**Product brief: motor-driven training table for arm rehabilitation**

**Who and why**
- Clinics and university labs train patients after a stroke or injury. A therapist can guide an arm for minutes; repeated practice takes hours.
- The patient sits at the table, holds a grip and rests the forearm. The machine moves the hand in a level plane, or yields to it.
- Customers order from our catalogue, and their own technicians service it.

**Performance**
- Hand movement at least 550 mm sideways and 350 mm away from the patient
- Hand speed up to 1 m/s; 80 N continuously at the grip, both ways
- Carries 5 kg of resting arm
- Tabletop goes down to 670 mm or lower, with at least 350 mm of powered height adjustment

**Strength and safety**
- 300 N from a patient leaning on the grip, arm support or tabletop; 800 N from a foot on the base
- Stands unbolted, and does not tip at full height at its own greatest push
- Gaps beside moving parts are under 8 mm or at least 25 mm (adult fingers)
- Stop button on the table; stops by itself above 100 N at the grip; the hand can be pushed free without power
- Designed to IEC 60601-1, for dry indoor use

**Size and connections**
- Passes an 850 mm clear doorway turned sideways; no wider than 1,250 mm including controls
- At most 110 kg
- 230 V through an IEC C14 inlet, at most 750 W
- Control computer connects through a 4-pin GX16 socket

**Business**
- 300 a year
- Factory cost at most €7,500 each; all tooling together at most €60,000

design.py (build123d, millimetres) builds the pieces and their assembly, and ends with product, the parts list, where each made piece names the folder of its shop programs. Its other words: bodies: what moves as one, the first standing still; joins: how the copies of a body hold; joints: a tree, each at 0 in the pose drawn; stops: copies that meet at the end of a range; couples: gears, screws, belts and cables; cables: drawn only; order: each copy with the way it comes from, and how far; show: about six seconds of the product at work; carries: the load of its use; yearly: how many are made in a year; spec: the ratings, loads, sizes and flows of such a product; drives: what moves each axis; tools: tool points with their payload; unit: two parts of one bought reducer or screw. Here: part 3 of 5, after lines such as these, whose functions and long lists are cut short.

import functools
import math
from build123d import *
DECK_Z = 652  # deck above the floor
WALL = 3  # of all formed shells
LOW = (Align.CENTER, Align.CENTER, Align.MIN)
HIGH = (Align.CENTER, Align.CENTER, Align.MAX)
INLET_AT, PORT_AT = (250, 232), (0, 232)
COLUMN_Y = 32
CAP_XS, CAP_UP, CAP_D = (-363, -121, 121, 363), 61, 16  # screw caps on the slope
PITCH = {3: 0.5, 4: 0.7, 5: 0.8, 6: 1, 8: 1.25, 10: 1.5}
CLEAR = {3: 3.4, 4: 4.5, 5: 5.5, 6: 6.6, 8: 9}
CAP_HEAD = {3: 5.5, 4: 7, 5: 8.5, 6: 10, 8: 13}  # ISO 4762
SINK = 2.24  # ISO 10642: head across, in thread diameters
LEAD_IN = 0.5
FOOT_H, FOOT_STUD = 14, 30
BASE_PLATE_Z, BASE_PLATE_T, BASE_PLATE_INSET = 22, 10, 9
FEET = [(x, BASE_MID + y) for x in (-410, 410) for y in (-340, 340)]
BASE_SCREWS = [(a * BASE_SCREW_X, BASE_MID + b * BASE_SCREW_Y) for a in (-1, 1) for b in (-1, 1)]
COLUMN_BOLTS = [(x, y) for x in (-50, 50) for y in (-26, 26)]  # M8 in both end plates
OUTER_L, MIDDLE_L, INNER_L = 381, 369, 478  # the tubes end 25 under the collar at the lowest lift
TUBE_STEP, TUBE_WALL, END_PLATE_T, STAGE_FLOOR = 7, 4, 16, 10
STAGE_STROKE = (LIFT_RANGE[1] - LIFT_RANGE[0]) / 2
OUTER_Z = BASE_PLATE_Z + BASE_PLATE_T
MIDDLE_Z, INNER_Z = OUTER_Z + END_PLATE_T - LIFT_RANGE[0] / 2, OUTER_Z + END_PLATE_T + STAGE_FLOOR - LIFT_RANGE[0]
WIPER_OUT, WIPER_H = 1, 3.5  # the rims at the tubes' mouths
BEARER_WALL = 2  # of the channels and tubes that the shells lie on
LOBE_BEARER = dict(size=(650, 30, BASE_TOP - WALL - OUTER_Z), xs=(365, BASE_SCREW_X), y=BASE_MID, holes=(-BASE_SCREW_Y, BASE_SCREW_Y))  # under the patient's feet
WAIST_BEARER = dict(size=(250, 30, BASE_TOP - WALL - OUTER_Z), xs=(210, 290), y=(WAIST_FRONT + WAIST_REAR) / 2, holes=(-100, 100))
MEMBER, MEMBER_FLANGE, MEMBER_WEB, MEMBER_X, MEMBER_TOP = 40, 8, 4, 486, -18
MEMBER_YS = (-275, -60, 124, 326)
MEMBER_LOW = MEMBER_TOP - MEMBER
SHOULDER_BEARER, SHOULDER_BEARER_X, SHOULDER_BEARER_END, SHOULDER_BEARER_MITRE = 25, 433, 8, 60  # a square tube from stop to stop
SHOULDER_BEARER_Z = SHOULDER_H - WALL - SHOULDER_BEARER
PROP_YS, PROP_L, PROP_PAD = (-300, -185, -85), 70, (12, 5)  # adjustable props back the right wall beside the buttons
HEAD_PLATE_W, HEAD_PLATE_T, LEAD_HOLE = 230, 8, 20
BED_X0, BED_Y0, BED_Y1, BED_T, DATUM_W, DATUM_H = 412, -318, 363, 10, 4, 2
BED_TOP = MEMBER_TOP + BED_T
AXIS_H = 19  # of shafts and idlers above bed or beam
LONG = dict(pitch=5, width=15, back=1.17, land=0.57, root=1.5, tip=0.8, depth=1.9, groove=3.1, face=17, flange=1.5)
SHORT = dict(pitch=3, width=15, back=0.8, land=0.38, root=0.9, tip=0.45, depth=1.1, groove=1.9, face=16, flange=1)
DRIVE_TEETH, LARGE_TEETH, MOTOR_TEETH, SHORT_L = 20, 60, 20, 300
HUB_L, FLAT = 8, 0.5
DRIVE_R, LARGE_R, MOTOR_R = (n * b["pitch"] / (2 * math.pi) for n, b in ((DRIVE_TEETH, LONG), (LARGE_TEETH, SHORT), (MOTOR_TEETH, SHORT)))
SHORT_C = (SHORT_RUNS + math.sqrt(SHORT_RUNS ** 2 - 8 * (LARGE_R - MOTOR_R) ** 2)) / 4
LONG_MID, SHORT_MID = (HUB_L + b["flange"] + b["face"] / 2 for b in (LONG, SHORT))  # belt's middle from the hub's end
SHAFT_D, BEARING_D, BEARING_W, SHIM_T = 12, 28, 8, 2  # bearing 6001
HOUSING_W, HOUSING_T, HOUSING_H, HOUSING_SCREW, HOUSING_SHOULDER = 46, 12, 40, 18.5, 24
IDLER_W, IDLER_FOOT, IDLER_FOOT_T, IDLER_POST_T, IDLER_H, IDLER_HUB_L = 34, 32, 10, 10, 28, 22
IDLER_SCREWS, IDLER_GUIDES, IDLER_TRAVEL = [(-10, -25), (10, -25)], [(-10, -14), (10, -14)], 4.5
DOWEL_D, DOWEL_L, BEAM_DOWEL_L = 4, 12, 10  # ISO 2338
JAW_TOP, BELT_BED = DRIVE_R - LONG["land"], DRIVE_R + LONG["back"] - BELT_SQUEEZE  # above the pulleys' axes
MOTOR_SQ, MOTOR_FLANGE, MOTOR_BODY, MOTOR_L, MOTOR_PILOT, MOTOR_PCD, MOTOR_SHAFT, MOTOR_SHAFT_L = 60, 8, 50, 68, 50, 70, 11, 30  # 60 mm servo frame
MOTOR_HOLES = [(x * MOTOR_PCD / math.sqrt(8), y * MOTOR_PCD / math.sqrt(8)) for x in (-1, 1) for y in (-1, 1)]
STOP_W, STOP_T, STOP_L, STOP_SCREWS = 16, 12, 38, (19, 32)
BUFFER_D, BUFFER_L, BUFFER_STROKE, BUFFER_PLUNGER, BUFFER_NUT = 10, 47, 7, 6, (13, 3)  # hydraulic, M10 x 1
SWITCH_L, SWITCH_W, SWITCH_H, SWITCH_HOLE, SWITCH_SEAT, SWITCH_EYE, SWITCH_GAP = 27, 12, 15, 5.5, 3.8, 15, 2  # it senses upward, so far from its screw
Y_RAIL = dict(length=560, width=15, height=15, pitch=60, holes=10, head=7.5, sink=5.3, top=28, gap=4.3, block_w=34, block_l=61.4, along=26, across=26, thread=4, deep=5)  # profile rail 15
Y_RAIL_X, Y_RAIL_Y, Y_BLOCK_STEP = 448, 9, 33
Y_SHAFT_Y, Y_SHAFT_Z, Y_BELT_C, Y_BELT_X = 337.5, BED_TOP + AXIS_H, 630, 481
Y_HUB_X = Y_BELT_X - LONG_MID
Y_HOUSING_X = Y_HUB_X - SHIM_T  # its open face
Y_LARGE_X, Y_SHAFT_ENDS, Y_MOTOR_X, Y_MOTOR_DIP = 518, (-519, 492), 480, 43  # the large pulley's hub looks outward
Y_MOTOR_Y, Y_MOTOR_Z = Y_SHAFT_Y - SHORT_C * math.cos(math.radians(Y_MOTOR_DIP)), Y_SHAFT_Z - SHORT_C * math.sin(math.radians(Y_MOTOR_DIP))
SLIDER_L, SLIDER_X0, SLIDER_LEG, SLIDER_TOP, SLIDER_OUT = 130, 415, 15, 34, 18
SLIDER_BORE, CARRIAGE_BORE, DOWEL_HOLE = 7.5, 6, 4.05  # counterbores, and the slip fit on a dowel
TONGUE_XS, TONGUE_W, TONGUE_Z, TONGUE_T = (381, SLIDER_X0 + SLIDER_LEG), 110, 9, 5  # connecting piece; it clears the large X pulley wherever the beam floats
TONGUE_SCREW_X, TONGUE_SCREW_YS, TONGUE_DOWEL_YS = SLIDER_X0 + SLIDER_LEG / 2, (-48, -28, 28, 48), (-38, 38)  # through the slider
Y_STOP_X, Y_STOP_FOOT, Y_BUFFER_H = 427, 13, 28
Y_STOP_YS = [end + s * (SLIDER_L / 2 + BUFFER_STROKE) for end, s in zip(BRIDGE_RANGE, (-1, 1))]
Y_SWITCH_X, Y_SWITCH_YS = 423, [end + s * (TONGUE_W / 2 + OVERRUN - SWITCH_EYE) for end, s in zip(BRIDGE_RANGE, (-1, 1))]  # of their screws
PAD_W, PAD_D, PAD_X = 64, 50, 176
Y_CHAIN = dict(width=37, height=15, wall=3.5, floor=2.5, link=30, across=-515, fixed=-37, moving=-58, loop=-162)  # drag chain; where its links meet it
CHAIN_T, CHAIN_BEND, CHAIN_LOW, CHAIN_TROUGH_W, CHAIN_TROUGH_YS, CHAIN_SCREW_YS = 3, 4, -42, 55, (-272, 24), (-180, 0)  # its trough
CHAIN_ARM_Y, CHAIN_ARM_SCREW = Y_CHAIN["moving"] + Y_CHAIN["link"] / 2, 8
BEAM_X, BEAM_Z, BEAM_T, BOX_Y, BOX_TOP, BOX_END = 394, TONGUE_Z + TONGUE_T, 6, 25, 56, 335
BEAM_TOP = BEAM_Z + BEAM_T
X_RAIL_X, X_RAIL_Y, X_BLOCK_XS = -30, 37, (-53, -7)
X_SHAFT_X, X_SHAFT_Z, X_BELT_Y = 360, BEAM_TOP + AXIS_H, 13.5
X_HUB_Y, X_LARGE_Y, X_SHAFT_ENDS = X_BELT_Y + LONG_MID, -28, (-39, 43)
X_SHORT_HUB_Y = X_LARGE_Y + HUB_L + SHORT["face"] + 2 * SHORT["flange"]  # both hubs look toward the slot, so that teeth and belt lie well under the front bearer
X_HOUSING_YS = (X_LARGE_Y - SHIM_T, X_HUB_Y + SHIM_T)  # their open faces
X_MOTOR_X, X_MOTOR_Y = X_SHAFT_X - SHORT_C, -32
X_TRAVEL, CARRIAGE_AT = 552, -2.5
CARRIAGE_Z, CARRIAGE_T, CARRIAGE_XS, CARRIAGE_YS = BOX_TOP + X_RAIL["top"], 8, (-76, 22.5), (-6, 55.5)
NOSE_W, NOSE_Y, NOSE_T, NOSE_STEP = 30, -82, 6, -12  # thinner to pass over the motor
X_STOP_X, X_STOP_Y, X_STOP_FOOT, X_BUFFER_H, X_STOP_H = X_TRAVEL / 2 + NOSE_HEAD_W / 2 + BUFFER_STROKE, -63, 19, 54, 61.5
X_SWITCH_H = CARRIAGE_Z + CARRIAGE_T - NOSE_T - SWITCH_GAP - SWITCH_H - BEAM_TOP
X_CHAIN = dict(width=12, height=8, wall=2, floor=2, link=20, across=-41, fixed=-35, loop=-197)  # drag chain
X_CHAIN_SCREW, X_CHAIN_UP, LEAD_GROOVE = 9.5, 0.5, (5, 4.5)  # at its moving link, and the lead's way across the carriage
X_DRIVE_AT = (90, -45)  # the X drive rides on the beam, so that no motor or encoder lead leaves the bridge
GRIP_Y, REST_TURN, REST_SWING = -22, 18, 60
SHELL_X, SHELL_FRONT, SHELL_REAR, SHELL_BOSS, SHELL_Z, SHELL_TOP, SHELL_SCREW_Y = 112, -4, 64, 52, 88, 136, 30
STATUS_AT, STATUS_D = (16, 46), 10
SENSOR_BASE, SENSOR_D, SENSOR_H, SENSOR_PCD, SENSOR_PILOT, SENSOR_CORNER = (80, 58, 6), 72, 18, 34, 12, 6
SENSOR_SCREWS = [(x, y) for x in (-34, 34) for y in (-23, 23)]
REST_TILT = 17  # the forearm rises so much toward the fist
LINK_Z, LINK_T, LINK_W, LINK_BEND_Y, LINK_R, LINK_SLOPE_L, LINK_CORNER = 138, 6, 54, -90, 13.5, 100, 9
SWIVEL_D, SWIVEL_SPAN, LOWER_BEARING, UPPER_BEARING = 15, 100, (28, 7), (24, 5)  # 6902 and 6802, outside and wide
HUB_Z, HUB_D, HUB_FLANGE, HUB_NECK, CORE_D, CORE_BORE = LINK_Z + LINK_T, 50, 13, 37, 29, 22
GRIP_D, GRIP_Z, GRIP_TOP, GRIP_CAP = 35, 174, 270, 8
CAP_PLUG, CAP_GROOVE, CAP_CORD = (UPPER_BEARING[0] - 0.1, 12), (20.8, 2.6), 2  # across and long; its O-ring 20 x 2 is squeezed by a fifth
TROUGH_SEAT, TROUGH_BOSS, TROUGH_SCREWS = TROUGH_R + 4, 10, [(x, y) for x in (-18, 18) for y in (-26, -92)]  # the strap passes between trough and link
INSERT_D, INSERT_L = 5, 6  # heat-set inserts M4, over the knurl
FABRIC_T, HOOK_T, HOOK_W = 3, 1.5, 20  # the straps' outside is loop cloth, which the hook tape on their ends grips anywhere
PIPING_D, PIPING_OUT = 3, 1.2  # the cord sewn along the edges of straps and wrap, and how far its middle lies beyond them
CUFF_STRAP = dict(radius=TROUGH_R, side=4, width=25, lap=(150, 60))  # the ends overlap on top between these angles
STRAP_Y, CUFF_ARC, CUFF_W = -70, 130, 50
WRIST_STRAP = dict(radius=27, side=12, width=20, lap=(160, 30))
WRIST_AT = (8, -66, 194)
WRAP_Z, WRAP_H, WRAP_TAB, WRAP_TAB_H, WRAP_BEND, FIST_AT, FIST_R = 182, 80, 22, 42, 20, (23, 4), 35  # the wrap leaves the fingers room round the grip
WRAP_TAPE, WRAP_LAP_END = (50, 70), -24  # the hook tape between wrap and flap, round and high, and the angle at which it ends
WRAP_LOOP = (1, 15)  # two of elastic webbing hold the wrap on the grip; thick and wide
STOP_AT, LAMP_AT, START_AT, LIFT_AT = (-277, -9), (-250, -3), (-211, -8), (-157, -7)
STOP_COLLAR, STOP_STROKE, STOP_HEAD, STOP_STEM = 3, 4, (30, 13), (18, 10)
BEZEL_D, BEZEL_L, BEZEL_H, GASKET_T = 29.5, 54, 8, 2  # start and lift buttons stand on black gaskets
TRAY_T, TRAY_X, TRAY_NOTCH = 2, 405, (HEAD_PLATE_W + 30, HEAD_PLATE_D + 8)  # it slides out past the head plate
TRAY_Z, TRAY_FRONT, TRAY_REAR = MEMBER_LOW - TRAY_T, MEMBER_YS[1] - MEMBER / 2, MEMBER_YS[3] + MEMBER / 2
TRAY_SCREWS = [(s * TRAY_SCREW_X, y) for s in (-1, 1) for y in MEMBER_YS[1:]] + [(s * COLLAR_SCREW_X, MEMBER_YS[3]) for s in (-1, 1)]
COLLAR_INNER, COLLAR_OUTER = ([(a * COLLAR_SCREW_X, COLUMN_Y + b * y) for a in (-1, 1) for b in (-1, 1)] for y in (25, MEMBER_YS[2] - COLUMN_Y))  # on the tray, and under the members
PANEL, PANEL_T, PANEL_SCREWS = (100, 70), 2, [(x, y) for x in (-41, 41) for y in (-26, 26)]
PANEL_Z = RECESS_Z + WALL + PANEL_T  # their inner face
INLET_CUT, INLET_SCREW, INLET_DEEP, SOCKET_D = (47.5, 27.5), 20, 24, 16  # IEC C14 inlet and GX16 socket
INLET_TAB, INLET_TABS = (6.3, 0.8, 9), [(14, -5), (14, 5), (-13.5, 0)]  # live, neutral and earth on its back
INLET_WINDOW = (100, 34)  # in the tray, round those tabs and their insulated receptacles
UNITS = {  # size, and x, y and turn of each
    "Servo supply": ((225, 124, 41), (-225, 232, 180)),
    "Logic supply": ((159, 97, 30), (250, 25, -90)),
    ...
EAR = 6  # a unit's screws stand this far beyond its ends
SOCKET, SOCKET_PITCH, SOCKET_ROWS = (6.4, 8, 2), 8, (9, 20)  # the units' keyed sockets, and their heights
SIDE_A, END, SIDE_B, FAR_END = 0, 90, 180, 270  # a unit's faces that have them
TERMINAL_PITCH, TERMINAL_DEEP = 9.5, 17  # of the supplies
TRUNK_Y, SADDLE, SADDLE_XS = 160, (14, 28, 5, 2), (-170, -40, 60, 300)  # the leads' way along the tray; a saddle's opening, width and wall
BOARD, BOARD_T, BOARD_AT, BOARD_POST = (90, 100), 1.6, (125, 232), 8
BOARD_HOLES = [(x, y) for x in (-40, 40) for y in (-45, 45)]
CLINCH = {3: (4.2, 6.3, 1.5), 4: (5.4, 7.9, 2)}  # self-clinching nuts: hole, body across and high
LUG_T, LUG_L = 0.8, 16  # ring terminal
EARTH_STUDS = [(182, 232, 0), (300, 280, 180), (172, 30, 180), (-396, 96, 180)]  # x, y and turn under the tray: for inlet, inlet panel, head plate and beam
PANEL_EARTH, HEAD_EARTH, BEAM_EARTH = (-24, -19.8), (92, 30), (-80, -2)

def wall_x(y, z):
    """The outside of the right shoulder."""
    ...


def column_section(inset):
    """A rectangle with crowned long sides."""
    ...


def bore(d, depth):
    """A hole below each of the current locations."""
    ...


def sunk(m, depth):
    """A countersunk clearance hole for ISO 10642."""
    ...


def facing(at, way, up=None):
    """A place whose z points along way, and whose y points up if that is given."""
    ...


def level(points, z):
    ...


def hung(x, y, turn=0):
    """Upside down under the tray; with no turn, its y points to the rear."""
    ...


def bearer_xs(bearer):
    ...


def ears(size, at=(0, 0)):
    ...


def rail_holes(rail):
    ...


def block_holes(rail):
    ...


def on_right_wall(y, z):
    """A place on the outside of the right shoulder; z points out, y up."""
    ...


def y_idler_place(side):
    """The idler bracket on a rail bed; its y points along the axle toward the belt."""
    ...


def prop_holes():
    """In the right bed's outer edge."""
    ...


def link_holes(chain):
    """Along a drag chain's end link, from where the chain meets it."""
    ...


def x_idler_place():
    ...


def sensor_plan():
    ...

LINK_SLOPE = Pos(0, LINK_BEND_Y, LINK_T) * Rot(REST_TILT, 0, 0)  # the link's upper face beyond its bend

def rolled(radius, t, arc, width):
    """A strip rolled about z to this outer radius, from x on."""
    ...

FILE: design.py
def strap_line(rings, first, last, tabs=(0, 0)):
    """A strap's middle line, clockwise round rings of x, y and radius (negative: the other way), from the heading first to the heading last; tabs are straight ends."""
    ways = [math.degrees(math.atan2(b[1] - a[1], b[0] - a[0]) + math.asin((b[2] - a[2]) / math.dist(a[:2], b[:2]))) for a, b in zip(rings, rings[1:])]
    edges = []
    with BuildLine():
        for (x, y, r), before, after in zip(rings, [first, *ways], [*ways, last]):
            side = math.copysign(1, r)
            arc = CenterArc((x, y), abs(r), before + 90 * side, -side * (side * (before - after) % 360))
            start, end = sorted((arc @ 0, arc @ 1), key=lambda p: (p - Vector(x, y) - Vector(0, r).rotate(Axis.Z, before)).length)
            if edges or tabs[0]:
                edges.append(Line(edges[-1] @ 1 if edges else start - Vector(tabs[0], 0).rotate(Axis.Z, first), start))
            edges.append(ThreePointArc(start, arc @ 0.5, end))
        if tabs[1]:
            edges.append(PolarLine(end, tabs[1], last))
    return edges


def strap(line, width):
    with BuildPart() as part:
        with BuildSketch():
            trace(line, line_width=FABRIC_T)
        extrude(amount=width, dir=(0, 0, 1))
    return part.part


def lap_radius(loop):
    """Inside the under end of a closed strap."""
    return loop["radius"] - (FABRIC_T + HOOK_T) / 2


def lap_centre(loop):
    return (FABRIC_T + HOOK_T) / 2, loop["side"]


def loop_line(loop):
    """Over the top, round the underside, and over the top again."""
    under = lap_radius(loop) + FABRIC_T / 2
    rings = [(*lap_centre(loop), under), (0, 0, loop["radius"] + FABRIC_T / 2), (*lap_centre(loop), under + FABRIC_T + HOOK_T)]
    return strap_line(rings, *[angle - 90 for angle in loop["lap"]])


def wrist_bend(side):
    """The ring round which wrap or flap leaves the side of the wrist strap."""
    half, r = WRIST_STRAP["radius"] + 1.5 * FABRIC_T, WRAP_BEND + FABRIC_T / 2
    return WRIST_AT[0] + side * half + r, WRIST_AT[1] + WRAP_TAB / 2, -side * r


def wrap_lap():
    """The angle over which the flap lies on the wrap."""
    return math.degrees(WRAP_TAPE[0] / (FIST_R + FABRIC_T + HOOK_T / 2))


def wrap_line():
    """From the left of the wrist past the grip, and round the fingers to the back of the hand."""
    t = FABRIC_T / 2
    return strap_line([wrist_bend(-1), (0, 0, GRIP_D / 2 + WRAP_LOOP[0] + t), (*FIST_AT, FIST_R + t)], 90, WRAP_LAP_END - 90, (WRAP_TAB, 0))


def flap_line():
    """From the knuckles over the back of the hand to the right of the wrist."""
    return strap_line([(*FIST_AT, FIST_R + 1.5 * FABRIC_T + HOOK_T), wrist_bend(1)], WRAP_LAP_END + wrap_lap() - 90, -90, (0, WRAP_TAB))


def wrap_heights():
    """At the ends of the stretches of the wrap's line; its side narrows toward its tab."""
    return [WRAP_TAB_H] * 3 + [WRAP_H] * 4


def flap_heights():
    return [WRAP_H] * 2 + [WRAP_TAB_H] * 3


def make_cuff_strap():
    return strap(loop_line(CUFF_STRAP), CUFF_STRAP["width"])


def make_wrist_strap():
    return strap(loop_line(WRIST_STRAP), WRIST_STRAP["width"])


def narrowed_strap(line, low, high):
    """Its upper edge falls from full height at the point high to the tab's height at the point low."""
    along = (high - low).normalized()
    with BuildPart() as part:
        add(strap(line, WRAP_H))
        with BuildSketch(Plane(low, along, along.cross(Vector(0, 0, 1)))):
            Polygon((-2 * WRAP_TAB, WRAP_TAB_H), (0, WRAP_TAB_H), ((high - low).length, WRAP_H), (-2 * WRAP_TAB, WRAP_H), align=None)
        extrude(amount=WRAP_TAB, both=True, mode=Mode.SUBTRACT)
    return part.part


def make_hand_wrap():
    """Holds the fist on the grip; its tab is sewn to the wrist strap."""
    line = wrap_line()
    return narrowed_strap(line, line[2] @ 0, line[2] @ 1)


def make_wrap_flap():
    """Sewn to the other side of the wrist strap, it hooks on to the wrap over the back of the hand."""
    line = flap_line()
    return narrowed_strap(line, line[1] @ 1, line[1] @ 0)


def piping(line, heights=None):
    """A cord along a strap's middle line, at these heights at the ends of its stretches."""
    heights = heights or [0] * (len(line) + 1)
    with BuildPart() as cord:
        with BuildLine() as path:
            for edge, a, b in zip(line, heights, heights[1:]):
                start, middle, end = (edge @ u + Vector(0, 0, a + u * (b - a)) for u in (0, 0.5, 1))
                if a != b:
                    Spline(start, end, tangents=(edge % 0, edge % 1), tangent_scalars=(0.25, 0.25))
                elif edge.geom_type == GeomType.LINE:
                    Line(start, end)
                else:
                    ThreePointArc(start, middle, end)
        with BuildSketch(Plane(line[0] @ 0 + Vector(0, 0, heights[0]), z_dir=line[0] % 0)):
            Circle(PIPING_D / 2)
        sweep(path=path.wire())
    return cord.part


# Electrics


UNIT_PLACES = {name: [hung(*at) for at in places] for name, (_, *places) in UNITS.items()}
UNIT_SCREWS = [(p.X, p.Y) for name, places in UNIT_PLACES.items() for place in places for at in ears(UNITS[name][0]) for p in [(place * Pos(*at)).position]]
RECESS_SCREWS = [(px + x, py + y) for px, py in (INLET_AT, PORT_AT) for x, y in PANEL_SCREWS]
BOARD_SCREWS = [(BOARD_AT[0] + x, BOARD_AT[1] + y) for x, y in BOARD_HOLES]

def make_tray():
    with BuildPart() as tray:
        with BuildSketch() as plan:
            with Locations((0, (TRAY_FRONT + TRAY_REAR) / 2)):
                Rectangle(2 * TRAY_X, TRAY_REAR - TRAY_FRONT)
            with Locations((0, COLUMN_Y)):
                Rectangle(*TRAY_NOTCH, mode=Mode.SUBTRACT)
            with Locations(INLET_AT):
                Rectangle(*INLET_WINDOW, mode=Mode.SUBTRACT)
            fillet(plan.vertices(), 6)
        extrude(amount=TRAY_T)
        for d, places in ((CLEAR[4], TRAY_SCREWS + COLLAR_OUTER), (CLINCH[4][0], UNIT_SCREWS + RECESS_SCREWS + COLLAR_INNER), (CLINCH[3][0], BOARD_SCREWS), (4, [at[:2] for at in EARTH_STUDS])):
            with Locations(*level(places, TRAY_T)):
                bore(d, TRAY_T)
    return tray.part


def panel_blank():
    with BuildSketch() as blank:
        RectangleRounded(*PANEL, 8)
        with Locations(*PANEL_SCREWS):
            Circle(CLEAR[4] / 2, mode=Mode.SUBTRACT)
    return blank.sketch


def make_inlet_panel():
    with BuildPart() as panel:
        with BuildSketch():
            add(panel_blank())
            RectangleRounded(*INLET_CUT, 2, mode=Mode.SUBTRACT)
        extrude(amount=PANEL_T)
        with Locations((0, -INLET_SCREW, PANEL_T), (0, INLET_SCREW, PANEL_T)):
            bore(CLINCH[3][0], PANEL_T)
        with Locations((*PANEL_EARTH, PANEL_T)):
            bore(4, PANEL_T)
    return panel.part


def make_port_panel():
    with BuildPart() as panel:
        with BuildSketch():
            add(panel_blank())
            Circle(SOCKET_D / 2 + 0.1, mode=Mode.SUBTRACT)
        extrude(amount=PANEL_T)
    return panel.part


def make_control_board():
    with BuildPart() as board:
        with BuildSketch():
            Rectangle(*BOARD)
            with Locations(*BOARD_HOLES):
                Circle(1.6, mode=Mode.SUBTRACT)
        extrude(amount=BOARD_T)
    return board.part


# Bought parts


def socket(m, top, depth):
    with Locations((0, 0, top - depth / 2)):
        for turn in (0, 60, 120):
            Box(0.75 * m, 0.75 * m / math.sqrt(3), depth, rotation=(0, 0, turn), mode=Mode.SUBTRACT)


@functools.cache
def cap_screw(m, length):
    with BuildPart() as screw:
        Cylinder(m / 2, length, align=HIGH)
        Cylinder(CAP_HEAD[m] / 2, m, align=LOW)
        socket(m, m, 0.55 * m)
    return screw.part


@functools.cache
def button_screw(m, length):
    with BuildPart() as screw:
        with BuildSketch(Plane.XZ):
            with BuildLine():
                Polyline((0.45 * m, 0.55 * m), (0, 0.55 * m), (0, -length), (m / 2, -length), (m / 2, 0), (0.95 * m, 0), (0.95 * m, 0.08 * m))
                RadiusArc((0.95 * m, 0.08 * m), (0.45 * m, 0.55 * m), -m)
            make_face()
        revolve()
        socket(0.8 * m, 0.55 * m, 0.35 * m)
    return screw.part


@functools.cache
def sunk_screw(m, length):
    with BuildPart() as screw:
        Cylinder(m / 2, length, align=HIGH)
        Cone(m / 2, SINK * m / 2, (SINK - 1) * m / 2, align=HIGH)
        socket(0.8 * m, 0, 0.45 * m)
    return screw.part


@functools.cache
def set_screw(m, length):
    with BuildPart() as screw:
        Cylinder(m / 2, length, align=HIGH)
        socket(0.65 * m, 0, length / 2.5)
    return screw.part


@functools.cache
def ring(inside, outside, height):
    with BuildPart() as part:
        Cylinder(outside / 2, height, align=LOW)
        if inside:
            Cylinder(inside / 2, height, align=LOW, mode=Mode.SUBTRACT)
    return part.part


def dowel(d, length):
    with BuildPart() as pin:
        Cylinder(d / 2, length, align=LOW)
        chamfer(pin.edges().filter_by(GeomType.CIRCLE), d / 10)
    return pin.part


@functools.cache
def nut(m, flats, height):
    with BuildPart() as part:
        with BuildSketch():
            RegularPolygon(flats / 2, 6, major_radius=False)
            Circle(m / 2, mode=Mode.SUBTRACT)
        extrude(amount=height)
    return part.part


def lock_nut():
    with BuildPart() as part:
        add(nut(4, 7, 3.2))
        with Locations((0, 0, 3.2)):
            add(ring(4, 6.2, 1.8))
    return part.part


def clinch_nut(m):
    hole, across, height = CLINCH[m]
    with BuildPart() as part:
        Cylinder(across / 2, height, align=LOW)
        Cylinder(hole / 2, 0.9, align=HIGH)
        Hole(m / 2)
    return part.part


def make_insert():
    with BuildPart() as insert:
        Cylinder(INSERT_D / 2, INSERT_L, align=HIGH)
        Hole(2)
    return insert.part


def make_cap_ring():
    with BuildPart() as part:
        Torus((CAP_GROOVE[0] + UPPER_BEARING[0]) / 4, CAP_CORD / 2)
    return part.part


@functools.cache
def standoff(m, length):
    flats, undercut = CAP_HEAD[m], 1.5 * PITCH[m]
    with BuildPart() as part:
        Cylinder(0.59 * flats, length, align=LOW)
        chamfer(part.edges().filter_by(GeomType.CIRCLE), 0.08 * flats)
        with BuildSketch():
            RegularPolygon(flats / 2, 6, major_radius=False, rotation=30)
        extrude(amount=length, mode=Mode.INTERSECT)
        with Locations((0, 0, length)):
            bore(m, 2 * m)
        Cylinder(m / 2 - 0.65 * PITCH[m], undercut, align=HIGH)
        with Locations((0, 0, -undercut)):
            Cylinder(m / 2, 2 * m - undercut, align=HIGH)
        chamfer(part.edges().group_by(Axis.Z)[0], 0.6 * PITCH[m])
    return part.part


def make_foot():
    with BuildPart() as foot:
        Cylinder(20, FOOT_H - 7, align=LOW)
        fillet(foot.edges().sort_by(Axis.Z)[-1], 3)
        with BuildSketch():
            RegularPolygon(8.5, 6, major_radius=False)
        extrude(amount=FOOT_H)
        Cylinder(5, FOOT_H + FOOT_STUD, align=LOW)
    return foot.part


def make_wall_prop():
    """The pad's face lies on z = 0."""
    across, high = PROP_PAD
    with BuildPart() as prop:
        Cylinder(across / 2, high, align=HIGH)
        with Locations((0, 0, -2 * high)):
            add(nut(5, 8, high))
        Cylinder(2.5, PROP_L, align=HIGH)
    return prop.part


def column_tube(stage, length):
    """An extrusion of the column, with sliding shoes at its foot and a wiper at its mouth."""
    inset = stage * TUBE_STEP
    with BuildPart() as tube:
        extrude(column_section(inset), amount=length, dir=(0, 0, 1))
        if stage:
            extrude(column_section(inset - TUBE_STEP + TUBE_WALL + 0.08), amount=60, dir=(0, 0, 1))
        if stage < 2:
            with BuildSketch(Plane.XY.offset(length)):
                add(column_section(inset - WIPER_OUT))
            extrude(amount=-WIPER_H)
        extrude(column_section(inset + TUBE_WALL), amount=length - 20, dir=(0, 0, 1), mode=Mode.SUBTRACT)
        extrude(column_section(inset + (TUBE_STEP - 0.08 if stage < 2 else TUBE_WALL)), amount=length, dir=(0, 0, 1), mode=Mode.SUBTRACT)
    return tube.part


def lead_screw(d, run, collar):
    """A collar at the end of its run stops the nut."""
    Cylinder(d / 2, run, align=LOW)
    with Locations((0, 0, run)):
        Cylinder(collar / 2, 8, align=LOW)


def make_column_outer():
    with BuildPart() as outer:
        add(column_tube(0, OUTER_L))
        extrude(column_section(1), amount=END_PLATE_T, dir=(0, 0, 1))
        lead_screw(12, END_PLATE_T + STAGE_STROKE + STAGE_FLOOR, 16)
        with Locations(*[facing((x, y, 0), (0, 0, -1)) for x, y in COLUMN_BOLTS]):
            bore(8, END_PLATE_T)
    return outer.part


def make_column_middle():
    with BuildPart() as middle:
        add(column_tube(1, MIDDLE_L))
        extrude(column_section(TUBE_STEP + 1), amount=STAGE_FLOOR, dir=(0, 0, 1))
        lead_screw(24, 3 * STAGE_FLOOR + STAGE_STROKE, 30)
        Hole(6.05)
        with Locations((0, 0, STAGE_FLOOR)):
            Cylinder(8.5, MIDDLE_L, align=LOW, mode=Mode.SUBTRACT)
    return middle.part


def make_column_inner():
    with BuildPart() as inner:
        add(column_tube(2, INNER_L))
        with BuildSketch(Plane.XY.offset(INNER_L)):
            add(column_section(2 * TUBE_STEP + 1))
        extrude(amount=-END_PLATE_T)
        with Locations((0, 0, INNER_L)):
            Cylinder(18, INNER_L, align=HIGH)  # tube with the nut
            Cylinder(30, 130, align=HIGH)  # motor, gear and brake
            with Locations(*COLUMN_BOLTS):
                bore(8, END_PLATE_T)
        Cylinder(12.05, INNER_L - 140, align=LOW, mode=Mode.SUBTRACT)
        with Locations((0, 0, 2 * STAGE_FLOOR)):
            Cylinder(15.5, INNER_L - 160, align=LOW, mode=Mode.SUBTRACT)
    return inner.part


def rail_bar(rail, length, play):
    w, h = rail["width"] / 2 + play, rail["height"]
    with BuildPart() as bar:
        with BuildSketch(Plane.YZ):
            right = [(w, -play), (w, 0.45 * h), (w - 1.5, 0.58 * h), (w - 1.5, 0.68 * h), (w, 0.8 * h), (w, h + play)]
            Polygon(*right, *[(-y, z) for y, z in right[::-1]], align=None)
        extrude(amount=length / 2, both=True)
    return bar.part


def profile_rail(rail):
    with BuildPart() as part:
        add(rail_bar(rail, rail["length"], 0))
        with Locations(*[(x, 0, rail["height"]) for x in rail_holes(rail)]):
            bore(CLEAR[4], rail["height"])
            bore(rail["head"], rail["sink"])
    return part.part


def ball_block(rail):
    with BuildPart() as block:
        with Locations((0, 0, rail["gap"])):
            Box(0.68 * rail["block_l"], rail["block_w"], rail["top"] - rail["gap"], align=LOW)
            Box(rail["block_l"], rail["block_w"] - 1, rail["top"] - rail["gap"] - 0.6, align=LOW)  # end caps with wipers
        add(rail_bar(rail, rail["block_l"], 0.05), mode=Mode.SUBTRACT)
        with Locations(*level(block_holes(rail), rail["top"])):
            bore(rail["thread"], rail["deep"])
    return block.part


def toothed_wheel(belt, teeth):
    """Between two flanges, from z = 0 up; a groove lies toward y."""
    outside = teeth * belt["pitch"] / (2 * math.pi) - belt["land"] - 0.03
    with BuildPart() as wheel:
        with BuildSketch(Plane.XY.offset(belt["flange"])):
            Circle(outside)
            with PolarLocations(outside, teeth, 90):
                SlotOverall(2 * belt["depth"] + 0.5, belt["groove"], mode=Mode.SUBTRACT)
        extrude(amount=belt["face"])
        with Locations((0, 0, 0), (0, 0, belt["flange"] + belt["face"])):
            Cylinder(outside + 2.3, belt["flange"], align=LOW)
    return wheel.part


def pulley(belt, teeth, hole, hub, m):
    with BuildPart() as part:
        Cylinder(hub / 2, HUB_L, align=LOW)
        with Locations((0, 0, HUB_L)):
            add(toothed_wheel(belt, teeth))
        Hole(hole / 2)
        with Locations(facing((0, hub / 2, HUB_L / 2), (0, 1, 0)), facing((hub / 2, 0, HUB_L / 2), (1, 0, 0))):
            bore(m, hub / 2)
    return part.part


def make_idler_hub():
    """Axle sleeve with the inner rings of two ball bearings."""
    with BuildPart() as hub:
        Cylinder(6, IDLER_HUB_L, align=LOW)
        with Locations((0, 0, 5), (0, 0, IDLER_HUB_L - 9)):
            Cylinder(8, 4, align=LOW)
        Hole(3)
    return hub.part


def make_idler_wheel():
    with BuildPart() as wheel:
        with Locations((0, 0, IDLER_HUB_L / 2 - LONG_MID + HUB_L)):
            add(toothed_wheel(LONG, DRIVE_TEETH))
        Hole(6.04)
        with Locations((0, 0, 4.95), (0, 0, IDLER_HUB_L - 9.05)):
            Cylinder(8.04, 4.1, align=LOW, mode=Mode.SUBTRACT)
    return wheel.part


def belt_path(r1, r2, c, s, h):
    """The point that lies s along a belt, clockwise from the top of the first pulley, and h outside its pitch line."""
    a = math.asin((r1 - r2) / c)
    run, wrap = c * math.cos(a), r2 * (math.pi - 2 * a)
    s %= 2 * run + wrap + r1 * (math.pi + 2 * a)
    if s < run:
        return (r1 + h) * math.sin(a) + s * math.cos(a), (r1 + h) * math.cos(a) - s * math.sin(a)
    if s < run + wrap:
        turn = math.pi / 2 - a - (s - run) / r2
        return c + (r2 + h) * math.cos(turn), (r2 + h) * math.sin(turn)
    if (s := s - run - wrap) < run:
        return c + (r2 + h) * math.sin(a) - s * math.cos(a), -(r2 + h) * math.cos(a) - s * math.sin(a)
    turn = a - math.pi / 2 - (s - run) / r1
    return (r1 + h) * math.cos(turn), (r1 + h) * math.sin(turn)


def timing_belt(belt, r1, r2, c, length, first=0):
    """Round pulleys at the origin and at x = c; a tooth lies first along it."""
    land, tip = -belt["land"], -belt["land"] - belt["depth"]
    tooth = [(-belt["root"], land), (-belt["tip"], tip), (belt["tip"], tip), (belt["root"], land)]
    inside = [belt_path(r1, r2, c, first + k * belt["pitch"] + u, h) for k in range(round(length / belt["pitch"])) for u, h in tooth]
    (x1, y1), (x2, y2) = (belt_path(r1, r2, c, s, belt["back"]) for s in (0, math.sqrt(c * c - (r1 - r2) ** 2)))
    with BuildLine() as back:
        Line((x1, y1), (x2, y2))
        ThreePointArc((x2, y2), (c + r2 + belt["back"], 0), (x2, -y2))
        Line((x2, -y2), (x1, -y1))
        ThreePointArc((x1, -y1), (-r1 - belt["back"], 0), (x1, y1))
    with BuildPart() as part:
        extrude(Face(back.wire(), [Wire.make_polygon(inside)]), amount=belt["width"], dir=(0, 0, 1))
    return part.part


def long_belt(c):
    return timing_belt(LONG, DRIVE_R, DRIVE_R, c, 2 * c + DRIVE_TEETH * LONG["pitch"])


SHORT_FIRST = LARGE_R * math.radians((90 - math.degrees(math.asin((LARGE_R - MOTOR_R) / SHORT_C))) % (360 / LARGE_TEETH))


def make_reduction_belt():
    return timing_belt(SHORT, LARGE_R, MOTOR_R, SHORT_C, SHORT_L, SHORT_FIRST)


def motor_groove(belt_place):
    """The way of the motor pulley's uppermost groove, when it meshes with the reduction belt."""
    x, y = belt_path(LARGE_R, MOTOR_R, SHORT_C, SHORT_FIRST + 33 * SHORT["pitch"], 0)
    turn = math.degrees(math.atan2(y, x - SHORT_C))
    return max((Plane(belt_place * Rot(0, 0, turn + k * 360 / MOTOR_TEETH)).x_dir for k in range(MOTOR_TEETH)), key=lambda way: way.Z)


def make_motor_stator():
    """The flange lies on z = 0; the plugs stand toward x."""
    with BuildPart() as stator:
        with BuildSketch():
            RectangleRounded(MOTOR_SQ, MOTOR_SQ, 4)
        extrude(amount=-MOTOR_BODY)
        with Locations(*level([(1.2 * x, 1.2 * y) for x, y in MOTOR_HOLES], -MOTOR_FLANGE)):
            Box(19, 19, MOTOR_BODY, align=HIGH, mode=Mode.SUBTRACT)
        Cylinder(24, MOTOR_L, align=HIGH)  # encoder
        fillet(stator.edges().sort_by(Axis.Z)[0], 4)
        Cylinder(MOTOR_PILOT / 2, 3, align=LOW)
        with Locations((MOTOR_SQ / 2, 0, -18), (MOTOR_SQ / 2, 0, -40)):
            Box(20, 14, 14)
        with Locations(*MOTOR_HOLES):
            bore(CLEAR[4], MOTOR_FLANGE)
        with Locations((0, 0, 3)):
            bore(MOTOR_SHAFT + 0.08, MOTOR_L - 2)
        with Locations((0, 0, -11.95)):
            bore(27, 34.1)
    return stator.part


def make_motor_rotor():
    with BuildPart() as rotor:
        with Locations((0, 0, MOTOR_SHAFT_L)):
            Cylinder(MOTOR_SHAFT / 2, MOTOR_SHAFT_L + MOTOR_L - 6, align=HIGH)
        with Locations((0, 0, -12)):
            Cylinder(13, 34, align=HIGH)
        with Locations((0, MOTOR_SHAFT / 2 - FLAT, 4)):
            Box(MOTOR_SHAFT, 1, MOTOR_SHAFT_L, align=(Align.CENTER, Align.MIN, Align.MIN), mode=Mode.SUBTRACT)
    return rotor.part


def make_buffer():
    """Its nose lies on z = 0."""
    with BuildPart() as buffer:
        Cylinder(BUFFER_D / 2, BUFFER_L, align=HIGH)
        chamfer(buffer.edges().filter_by(GeomType.CIRCLE), LEAD_IN)
        Cylinder(BUFFER_PLUNGER / 2, BUFFER_STROKE, align=LOW)
        with Locations((0, -BUFFER_D / 2, -BUFFER_L), (0, BUFFER_D / 2, -BUFFER_L)):
            Box(BUFFER_D, 2, 10, mode=Mode.SUBTRACT)  # flats for a spanner
    return buffer.part


def make_limit_switch():
    """Its screw stands at the origin, and its sensing end toward x."""
    with BuildPart() as switch:
        with Locations((-SWITCH_HOLE, 0)):
            Box(SWITCH_L, SWITCH_W, SWITCH_H, align=(Align.MIN, Align.CENTER, Align.MIN))
        fillet(switch.edges().filter_by(Axis.Z), 1)
        Hole(CLEAR[3] / 2)
        with Locations((0, 0, SWITCH_H)):
            bore(CARRIAGE_BORE, SWITCH_H - SWITCH_SEAT)
    return switch.part


def chain_link(chain, flanged=False):
    """A drag chain's end link, open on top for a tie round the leads; the chain meets it at x = 0."""
    with BuildPart() as link:
        Box(chain["link"], chain["width"], chain["height"], align=(Align.MIN, Align.CENTER, Align.MIN))
        if flanged:
            with Locations((chain["link"], 0)):
                Box(chain["wall"], 2 * X_CHAIN_SCREW + 7, chain["height"], align=(Align.MAX, Align.CENTER, Align.MIN))
            with Locations(*[facing((chain["link"], s * X_CHAIN_SCREW, CARRIAGE_T - NOSE_T / 2 - X_CHAIN_UP), (1, 0, 0)) for s in (-1, 1)]):
                bore(CLEAR[3], chain["wall"])
        else:
            with Locations(*[(x, 0, chain["floor"]) for x in link_holes(chain)]):
                sunk(3, chain["floor"])
        with Locations((0, 0, chain["floor"])):
            Box(chain["link"], chain["width"] - 2 * chain["wall"], chain["height"], align=(Align.MIN, Align.CENTER, Align.MIN), mode=Mode.SUBTRACT)
    return link.part


def make_force_sensor():
    with BuildPart() as sensor:
        with BuildSketch():
            add(sensor_plan())
            with Locations(*SENSOR_SCREWS):
                Circle(CLEAR[5] / 2, mode=Mode.SUBTRACT)
        extrude(amount=SENSOR_BASE[2])
        Cylinder(SENSOR_D / 2 - 3, SENSOR_H, align=LOW)  # flexure with its gauges and overload stops
        with Locations((0, 0, SENSOR_H)):
            Cylinder(SENSOR_D / 2, 8, align=HIGH)
            bore(SENSOR_PILOT, 3)
            with PolarLocations(SENSOR_PCD / 2, 4, 45):
                bore(4, 8)
    return sensor.part


def sockets(size, side):
    """Rows of places on one of a unit's faces; z points out, y up."""
    w, l, h = size
    out, along = (l, w) if side in (END, FAR_END) else (w, l)
    n = int((along - 4) // SOCKET_PITCH)
    return [[Rot(0, 0, side) * facing((out / 2, SOCKET_PITCH * (k - (n - 1) / 2), z), (1, 0, 0), (0, 0, 1)) for k in range(n)] for z in SOCKET_ROWS[:2 if side in (END, FAR_END) and h > SOCKET_ROWS[1] else 1]]


def ear_plate(size, m):
    with BuildPart() as plate:
        with BuildSketch():
            RectangleRounded(min(size[0], 30), size[1] + 4 * EAR, 3)
            with Locations(*ears(size)):
                Circle(CLEAR[m] / 2, mode=Mode.SUBTRACT)
        extrude(amount=2)
    return plate.part


def eared_case(size, *sides, m=4):
    """A closed unit with a screw ear at each end, and sockets that a cut corner keys."""
    (w, l, h), (a, b, deep) = size, SOCKET
    with BuildPart() as case:
        add(ear_plate(size, m))
        Box(w, l, h, align=LOW)
        with BuildSketch(*[Plane(place) for side in sides for row in sockets(size, side) for place in row]):
            Polygon((-a / 2, -b / 2), (a / 2, -b / 2), (a / 2, b / 2 - 1), (a / 2 - 1, b / 2), (-a / 2, b / 2), align=None)
        extrude(amount=-deep, mode=Mode.SUBTRACT)
    return case.part


def power_supply(size):
    """The terminals lie toward x."""
    l, w, h = size
    with BuildPart() as case:
        add(ear_plate(size, 4))
        Box(l, w, h, align=LOW)
        with Locations((l / 2, 0, h)):
            Box(2 * TERMINAL_DEEP, w, h, mode=Mode.SUBTRACT)
        with Locations(((l - TERMINAL_DEEP) / 2, 0, h / 2)):
            with GridLocations(1, TERMINAL_PITCH, 1, 8):
                Box(TERMINAL_DEEP - 3, 1.5, 8, align=LOW)
        with Locations((-10, 0, h)):
            with GridLocations(10, 1, int(l // 10) - 5, 1):
                Box(4, w - 30, 2, mode=Mode.SUBTRACT)
    return case.part


def wire_saddle(across, high, width, wall):
    """The leads pass along x, and go in through the slit."""
    with BuildPart() as saddle:
        Box(4 * width, across + 2 * wall, wall, align=LOW)
        Box(width, across + 2 * wall, high + 2 * wall, align=LOW)
        with Locations((0, 0, wall)):
            Box(width, across, high, align=LOW, mode=Mode.SUBTRACT)
            Box(width, 1, high + wall, align=LOW, mode=Mode.SUBTRACT)
    return saddle.part


def hook_tape(loop):
    """Lies between a closed strap's two ends."""
    return rolled(lap_radius(loop) + FABRIC_T + HOOK_T, HOOK_T, loop["lap"][0] - loop["lap"][1], HOOK_W)


def make_wrap_tape():
    return rolled(FIST_R + FABRIC_T + HOOK_T, HOOK_T, wrap_lap(), WRAP_TAPE[1])


def make_mains_inlet():
    """Its flange lies on z = 0: plug socket, fuse drawer and rocker in a row."""
    with BuildPart() as inlet:
        with BuildSketch():
            RectangleRounded(INLET_CUT[0] + 4, INLET_CUT[1] + 3.5, 2)
            SlotCenterToCenter(2 * INLET_SCREW, 10, rotation=90)
        extrude(amount=3)
        with BuildSketch():
            RectangleRounded(INLET_CUT[0] - 0.4, INLET_CUT[1] - 0.4, 2.3)
        extrude(amount=-INLET_DEEP)
        with Locations(*level(INLET_TABS, -INLET_DEEP)):
            Box(*INLET_TAB, align=HIGH)
        with Locations((-13.5, 0, 3)):
            Box(16.5, 24, 16.5, align=HIGH, mode=Mode.SUBTRACT)
            with Locations((-2, -7), (-2, 7), (2, 0)):
                Box(4, 2, 17, align=HIGH)
        with Locations((0.5, 0, 3)):
            Box(7, 22, 1, align=LOW)
        with Locations((14, 0, 3)):
            Box(13, 19, 5, rotation=(9, 0, 0))
        with Locations((0, -INLET_SCREW, 3), (0, INLET_SCREW, 3)):
            sunk(3, 3)
    return inlet.part


def make_port_socket():
    with BuildPart() as port:
        Cylinder(9.5, 2, align=LOW)
        with Locations((0, 0, 7)):
            Cylinder(SOCKET_D / 2, 19, align=HIGH)
            bore(13, 7)
            with PolarLocations(3.5, 4):
                Cylinder(0.75, 8, align=HIGH)
    return port.part


def button_body(bezel, height, gasket=0):
    """Bezel on z = 0 and a barrel M22 x 1.5 through gasket and wall."""
    with BuildPart() as body:
        extrude(bezel, amount=height, dir=(0, 0, 1))
        chamfer(body.faces().sort_by(Axis.Z)[-1].edges(), 1.2)
        Cylinder(11, 14 + gasket, align=HIGH)
    return body.part


def make_stop_collar():
    with BuildSketch() as bezel:
        Circle(15)
    with BuildPart() as collar:
        add(button_body(bezel.sketch, STOP_COLLAR))
        with Locations((0, 0, STOP_COLLAR)):
            bore(*STOP_STEM)
    return collar.part


def make_stop_head():
    with BuildPart() as head:
        with Locations((0, 0, STOP_STROKE)):
            Cylinder(STOP_STEM[0] / 2, STOP_STEM[1] + STOP_STROKE, align=HIGH)
            Cylinder(STOP_HEAD[0] / 2, STOP_HEAD[1], align=LOW)
        fillet(head.edges().sort_by(Axis.Z)[-1], 4)
        with Locations((0, 0, STOP_STROKE)):
            with PolarLocations(STOP_HEAD[0] / 2 + 0.5, 12):
                Cylinder(1.5, 8, align=LOW, mode=Mode.SUBTRACT)
    return head.part


def bezel_plan(length, grow=0):
    with BuildSketch() as plan:
        if length > BEZEL_D:
            SlotOverall(length + grow, BEZEL_D + grow)
        else:
            Circle((BEZEL_D + grow) / 2)
    return plan.sketch


def bezel_gasket(length):
    with BuildPart() as gasket:
        extrude(bezel_plan(length, 1.5), amount=GASKET_T, dir=(0, 0, 1))
        Hole(11)
    return gasket.part


def make_start_bezel():
    return button_body(bezel_plan(BEZEL_D), BEZEL_H, GASKET_T)


def make_lift_bezel():
    return button_body(bezel_plan(BEZEL_L), BEZEL_H, GASKET_T)


def make_button_key():
    with BuildPart() as key:
        Cylinder(11, 2.5, align=LOW)
        fillet(key.edges().sort_by(Axis.Z)[-1], 1.5)
    return key.part


def make_contact_block():
    with BuildPart() as block:
        Box(29, 29, 8, align=HIGH)
        Box(20, 36, 33, align=HIGH)
        with Locations((0, 0, -30)):
            with GridLocations(10, 24, 2, 2):
                bore(6, 3)
    return block.part


def make_pilot_lamp():
    with BuildPart() as lamp:
        Cylinder(6.5, 6, align=LOW)
        fillet(lamp.edges().sort_by(Axis.Z)[-1], 3.5)
        Cylinder(STATUS_D / 2, 18, align=HIGH)
    return lamp.part


def make_screw_cap():
    with BuildPart() as cap:
        Cylinder(CAP_D / 2, 1, align=LOW)
        fillet(cap.edges().sort_by(Axis.Z)[-1], 0.8)
    return cap.part


def make_ring_terminal():
    with BuildPart() as lug:
        add(ring(4.3, 8, LUG_T))
        with Locations((3, 0, 0)):
            Box(5, 4, LUG_T, align=(Align.MIN, Align.CENTER, Align.MIN))
        with Locations(facing((LUG_L, 0, 2.5), (1, 0, 0))):
            Cylinder(2.5, 9, align=HIGH)
    return lug.part


# Where the copies stand

SIDES = (-1, 1)
UP, DOWN = (0, 0, 1), (0, 0, -1)
TABLE = Pos(0, 0, DECK_Z)
CARRIAGE = TABLE * Pos(CARRIAGE_AT, 0)
GRIP = CARRIAGE * Pos(0, GRIP_Y)
REST = GRIP * Rot(0, 0, REST_TURN)


def above(frame, points, z):
    return [frame * Pos(x, y, z) for x, y in points]


def below(frame, points, z):
    return [frame * facing((x, y, z), DOWN) for x, y in points]


def each(places, *offsets):
    return [place * offset for place in places for offset in offsets]


def bearers(frame, bearer, z):
    return [frame * Pos(x, bearer["y"], z) * Rot(0, 0, 90) for x in bearer_xs(bearer)]


def on_lap(loop, width, angle):
    """For a rolled strip that lies where a strap's ends overlap, from this angle on."""
    return Pos(*lap_centre(loop), -width / 2) * Rot(0, 0, angle)


def beside_strap(loop):
    """For the cords along a closed strap's edges."""
    return [Pos(0, 0, s * (loop["width"] / 2 + PIPING_OUT)) for s in SIDES]


def hub_screws(hole, length):
    """The two set screws in a pulley's hub; the first has its tip on the shaft's flat."""
    return facing((0, hole / 2 - FLAT + length, HUB_L / 2), (0, 1, 0)), facing((hole / 2 + length, 0, HUB_L / 2), (1, 0, 0))


COLUMN_HOLES = [(x, COLUMN_Y + y) for x, y in COLUMN_BOLTS]
Y_RAILS = [TABLE * Pos(s * Y_RAIL_X, Y_RAIL_Y, BED_TOP) * Rot(0, 0, 90) for s in SIDES]
Y_BLOCKS = [TABLE * Pos(s * Y_RAIL_X, b * Y_BLOCK_STEP, BED_TOP) * Rot(0, 0, 90) for s in SIDES for b in SIDES]
Y_HOUSINGS = [TABLE * facing((x, Y_SHAFT_Y, Y_SHAFT_Z), (s, 0, 0), UP) for x, s in ((-Y_HOUSING_X, -1), (-PAD_X - HOUSING_T / 2, -1), (PAD_X + HOUSING_T / 2, 1), (Y_HOUSING_X, 1))]
Y_PULLEYS = [TABLE * facing((s * Y_HUB_X, Y_SHAFT_Y, Y_SHAFT_Z), (s, 0, 0), UP) for s in SIDES]
Y_LARGE = TABLE * facing((-Y_LARGE_X, Y_SHAFT_Y, Y_SHAFT_Z), (1, 0, 0), UP) * Rot(0, 0, Y_MOTOR_DIP % (360 / LARGE_TEETH))
Y_SHORT = TABLE * Plane((SHORT["width"] / 2 - Y_LARGE_X + SHORT_MID, Y_SHAFT_Y, Y_SHAFT_Z), (0, Y_MOTOR_Y - Y_SHAFT_Y, Y_MOTOR_Z - Y_SHAFT_Z), (-1, 0, 0)).location
Y_MOTOR, Y_ROTOR = (TABLE * facing((-Y_MOTOR_X, Y_MOTOR_Y, Y_MOTOR_Z), (-1, 0, 0), up) for up in (UP, motor_groove(Y_SHORT)))
Y_JAWS = [TABLE * Pos(s * Y_BELT_X, 0, Y_SHAFT_Z + JAW_TOP) * Rot(0, 0, -s * 90) for s in SIDES]
Y_STOPS = [TABLE * Pos(s * Y_STOP_X, y, BED_TOP) * Rot(0, 0, end * 90) for s in SIDES for y, end in zip(Y_STOP_YS, SIDES)]
Y_SWITCHES = [TABLE * Pos(-Y_SWITCH_X, y, BED_TOP) * Rot(0, 0, end * 90) for y, end in zip(Y_SWITCH_YS, SIDES)]
TONGUES = [TABLE * Pos(s * TONGUE_SCREW_X, 0, TONGUE_Z) * Rot(0, 0, 90 - s * 90) for s in SIDES]
SHOULDER_BEARERS = [TABLE * Pos(s * SHOULDER_BEARER_X, sum(Y_STOP_YS) / 2, SHOULDER_BEARER_Z) * Rot(0, 0, s * 90) for s in SIDES]
X_SHAFT = TABLE * facing((X_SHAFT_X, 0, X_SHAFT_Z), (0, 1, 0), UP)
X_HOUSINGS = [TABLE * facing((X_SHAFT_X, y, X_SHAFT_Z), (0, -s, 0), UP) for y, s in zip(X_HOUSING_YS, SIDES)]
X_PULLEY = TABLE * facing((X_SHAFT_X, X_HUB_Y, X_SHAFT_Z), (0, -1, 0), UP)
X_LARGE = TABLE * facing((X_SHAFT_X, X_SHORT_HUB_Y, X_SHAFT_Z), (0, -1, 0), UP)
X_SHORT, X_BELT = (TABLE * facing((X_SHAFT_X, y, X_SHAFT_Z), (0, 1, 0), UP) for y in (X_SHORT_HUB_Y - SHORT_MID - SHORT["width"] / 2, X_BELT_Y - LONG["width"] / 2))
X_MOTOR, X_ROTOR = (TABLE * facing((X_MOTOR_X, X_MOTOR_Y, X_SHAFT_Z), (0, 1, 0), up) for up in (UP, motor_groove(X_SHORT)))
X_BLOCKS = [CARRIAGE * Pos(x, X_RAIL_Y, BOX_TOP) for x in X_BLOCK_XS]
X_JAW = CARRIAGE * Pos(0, X_BELT_Y, X_SHAFT_Z + JAW_TOP)
X_STOPS = [TABLE * Pos(s * X_STOP_X, X_STOP_Y, BEAM_TOP) * Rot(0, 0, 90 - s * 90) for s in SIDES]
X_SWITCHES = [TABLE * Pos(s * (X_STOP_X + STOP_T / 2), X_STOP_Y - STOP_W, BEAM_TOP + X_SWITCH_H) * Rot(0, 0, 90 + s * 90) for s in SIDES]
Y_LINKS = [TABLE * Pos(Y_CHAIN["across"], y, z + CHAIN_T) * Rot(0, 0, 90) for y, z in ((Y_CHAIN["fixed"], CHAIN_LOW), (Y_CHAIN["moving"], SLIDER_TOP))]

X_FIXED_LINK, X_MOVING_LINK = TABLE * Pos(X_CHAIN["fixed"], X_CHAIN["across"], BEAM_TOP), CARRIAGE * Pos(-NOSE_W / 2 - X_CHAIN["link"], X_CHAIN["across"], CARRIAGE_Z + X_CHAIN_UP)
Y_PINION, X_PINION = Y_ROTOR * Pos(0, 0, Y_LARGE_X - 2 * SHORT_MID - Y_MOTOR_X), X_ROTOR * Pos(0, 0, X_SHORT_HUB_Y - X_MOTOR_Y) * Rot(0, 180, 0)
Y_IDLERS, X_IDLERS = [TABLE * y_idler_place(s) for s in SIDES], [TABLE * x_idler_place()]
AXLE = facing((0, 0, AXIS_H), (0, 1, 0), UP)
BUTTONS = [TABLE * on_right_wall(*at) for at in (STOP_AT, START_AT, LIFT_AT)]
LAMPS = [TABLE * on_right_wall(*LAMP_AT), CARRIAGE * Pos(*STATUS_AT, SHELL_TOP)]
BUFFERS = each(Y_STOPS, facing((0, 0, Y_BUFFER_H), (-1, 0, 0))) + each(X_STOPS, facing((0, 0, X_BUFFER_H), (-1, 0, 0)))
INLET, PORT = (TABLE * Pos(*at, PANEL_Z) * Rot(180, 0, 0) for at in (INLET_AT, PORT_AT))
BOARD_PLACE = TABLE * hung(*BOARD_AT, 180) * Pos(0, 0, BOARD_POST)
ON_STUDS = [TABLE * Pos(x, y, TRAY_Z) * Rot(0, 0, turn) * Rot(180, 0, 0) for x, y, turn in EARTH_STUDS] + [INLET * Pos(*PANEL_EARTH) * Rot(180, 0, 90)]
LUGS = ON_STUDS + [TABLE * Pos(*HEAD_EARTH, MEMBER_LOW - HEAD_PLATE_T) * Rot(180, 0, 0), TABLE * Pos(*BEAM_EARTH, BEAM_TOP) * Rot(0, 0, 180)]
LOWER_SEAT, UPPER_SEAT = Pos(0, 0, HUB_Z), Pos(0, 0, HUB_Z + SWIVEL_SPAN - UPPER_BEARING[1])
SLOPE = REST * Pos(0, 0, LINK_Z) * LINK_SLOPE
TROUGH = SLOPE * Pos(0, 0, TROUGH_SEAT)
WRIST = REST * Pos(*WRIST_AT) * Rot(REST_TILT, 0, 0)
CUFF_LOOP, WRIST_LOOP = TROUGH * Pos(0, STRAP_Y) * Rot(90, 0, 0), WRIST * Rot(90, 0, 0)

PLACES = {
    "Base plate": [Pos(0, 0, BASE_PLATE_Z)],
    "Foot": above(Pos(), FEET, 0),
    "Foot nut": above(Pos(), FEET, BASE_PLATE_Z - 5),
    "Column outer": [Pos(0, COLUMN_Y, OUTER_Z)],
    "Column middle": [Pos(0, COLUMN_Y, MIDDLE_Z)],
    "Column inner": [Pos(0, COLUMN_Y, INNER_Z)],
    "Lobe bearer": bearers(Pos(), LOBE_BEARER, OUTER_Z),
    "Waist bearer": bearers(Pos(), WAIST_BEARER, OUTER_Z),
    "Base standoff": above(Pos(), BASE_SCREWS, OUTER_Z + BEARER_WALL),
    "Base cover": [Pos()],
    "Head plate": [Pos(0, COLUMN_Y, INNER_Z + INNER_L)],
    "Cross member": [TABLE * Pos(0, y, MEMBER_TOP - MEMBER / 2) for y in MEMBER_YS],
    "Left rail bed": [TABLE * Pos(-Y_RAIL_X, 0, BED_TOP)],
    "Right rail bed": [TABLE * Pos(Y_RAIL_X, 0, BED_TOP)],
    "Bearing pad": [TABLE * Pos(s * PAD_X, Y_SHAFT_Y, MEMBER_TOP) for s in SIDES],
    "Y rail": Y_RAILS,
    "Y block": Y_BLOCKS,
    "Y slider": [TABLE * Pos(s * Y_RAIL_X, 0, BED_TOP + Y_RAIL["top"]) * Rot(0, 0, 90 - s * 90) for s in SIDES],
    "Connecting piece": TONGUES,
    "Slider dowel": each(TONGUES, *[Pos(0, y) for y in TONGUE_DOWEL_YS]),
    "Bearing housing": Y_HOUSINGS + X_HOUSINGS,
    "Shaft bearing outer": each(Y_HOUSINGS + X_HOUSINGS, Pos(0, 0, -BEARING_W)),
    "Shaft bearing inner": each(Y_HOUSINGS + X_HOUSINGS, Pos(0, 0, -BEARING_W)),
    "Cross shaft": [TABLE * facing((0, Y_SHAFT_Y, Y_SHAFT_Z), (1, 0, 0), UP)],
    "X shaft": [X_SHAFT],
    "Shim": each(Y_PULLEYS + [X_PULLEY, X_SHAFT * Pos(0, 0, X_LARGE_Y)], Pos(0, 0, -SHIM_T)),
    "Drive pulley": Y_PULLEYS + [X_PULLEY],
    "Large pulley": [Y_LARGE, X_LARGE],
    "Motor pulley": [Y_PINION, X_PINION],
    "Reduction belt": [Y_SHORT, X_SHORT],
    "Y belt": [TABLE * facing((s * Y_BELT_X + LONG["width"] / 2, Y_SHAFT_Y, Y_SHAFT_Z), (-1, 0, 0), UP) for s in SIDES],
    "X belt": [X_BELT],
    "Idler bracket": Y_IDLERS + X_IDLERS,
    "Guide dowel": each(Y_IDLERS + X_IDLERS, *above(Pos(), IDLER_GUIDES, -DOWEL_L / 2)),
    "Nut bar": each(Y_IDLERS, Pos(0, IDLER_SCREWS[0][1], IDLER_FOOT_T)),
    "Idler hub": each(Y_IDLERS + X_IDLERS, AXLE),
    "Idler wheel": each(Y_IDLERS + X_IDLERS, AXLE),
    "Belt jaw": Y_JAWS + [X_JAW],
    "Y motor plate": [Y_MOTOR],
    "X motor bracket": [X_MOTOR],
    "Motor stator": [Y_MOTOR, X_MOTOR],
    "Motor rotor": [Y_ROTOR, X_ROTOR],
    "Y stop": Y_STOPS,
    "Left X stop": X_STOPS[:1],
    "Right X stop": X_STOPS[1:],
    "Buffer": BUFFERS,
    "Buffer nut": each(BUFFERS, facing((0, 0, -STOP_T), DOWN)),
    "Shoulder bearer": SHOULDER_BEARERS,
    "Wall prop": [TABLE * facing((wall_x(y, z + PROP_PAD[0] / 2) - WALL, y, z), (1, 0, 0)) for y in PROP_YS for z in [BED_TOP - BED_T / 2]],
    "Prop nut": each([TABLE * Pos(Y_RAIL_X, 0, BED_TOP)], *prop_holes()),
    "Limit switch": Y_SWITCHES + X_SWITCHES,
    "Chain trough": [TABLE * Pos(-MEMBER_X, 0, CHAIN_LOW) * Rot(0, 0, 90)],
    "Chain arm": [TABLE * Pos(-Y_RAIL_X, CHAIN_ARM_Y, SLIDER_TOP)],
    "Y chain link": Y_LINKS,
    "X chain fixed link": [X_FIXED_LINK],
    "X chain moving link": [X_MOVING_LINK],
    "Tray": [TABLE * Pos(0, 0, TRAY_Z)],
    **{name: each([TABLE], *places) for name, places in UNIT_PLACES.items() if name != "Servo drive"},
    "Servo drive": each([TABLE], *UNIT_PLACES["Servo drive"], Pos(*X_DRIVE_AT, BEAM_TOP) * Rot(0, 0, 90)),
    "Tray nut": above(TABLE, UNIT_SCREWS + RECESS_SCREWS + COLLAR_INNER, MEMBER_LOW),
    "Board nut": above(TABLE, BOARD_SCREWS, MEMBER_LOW),
    "Wire saddle": [TABLE * hung(x, TRUNK_Y) for x in SADDLE_XS],
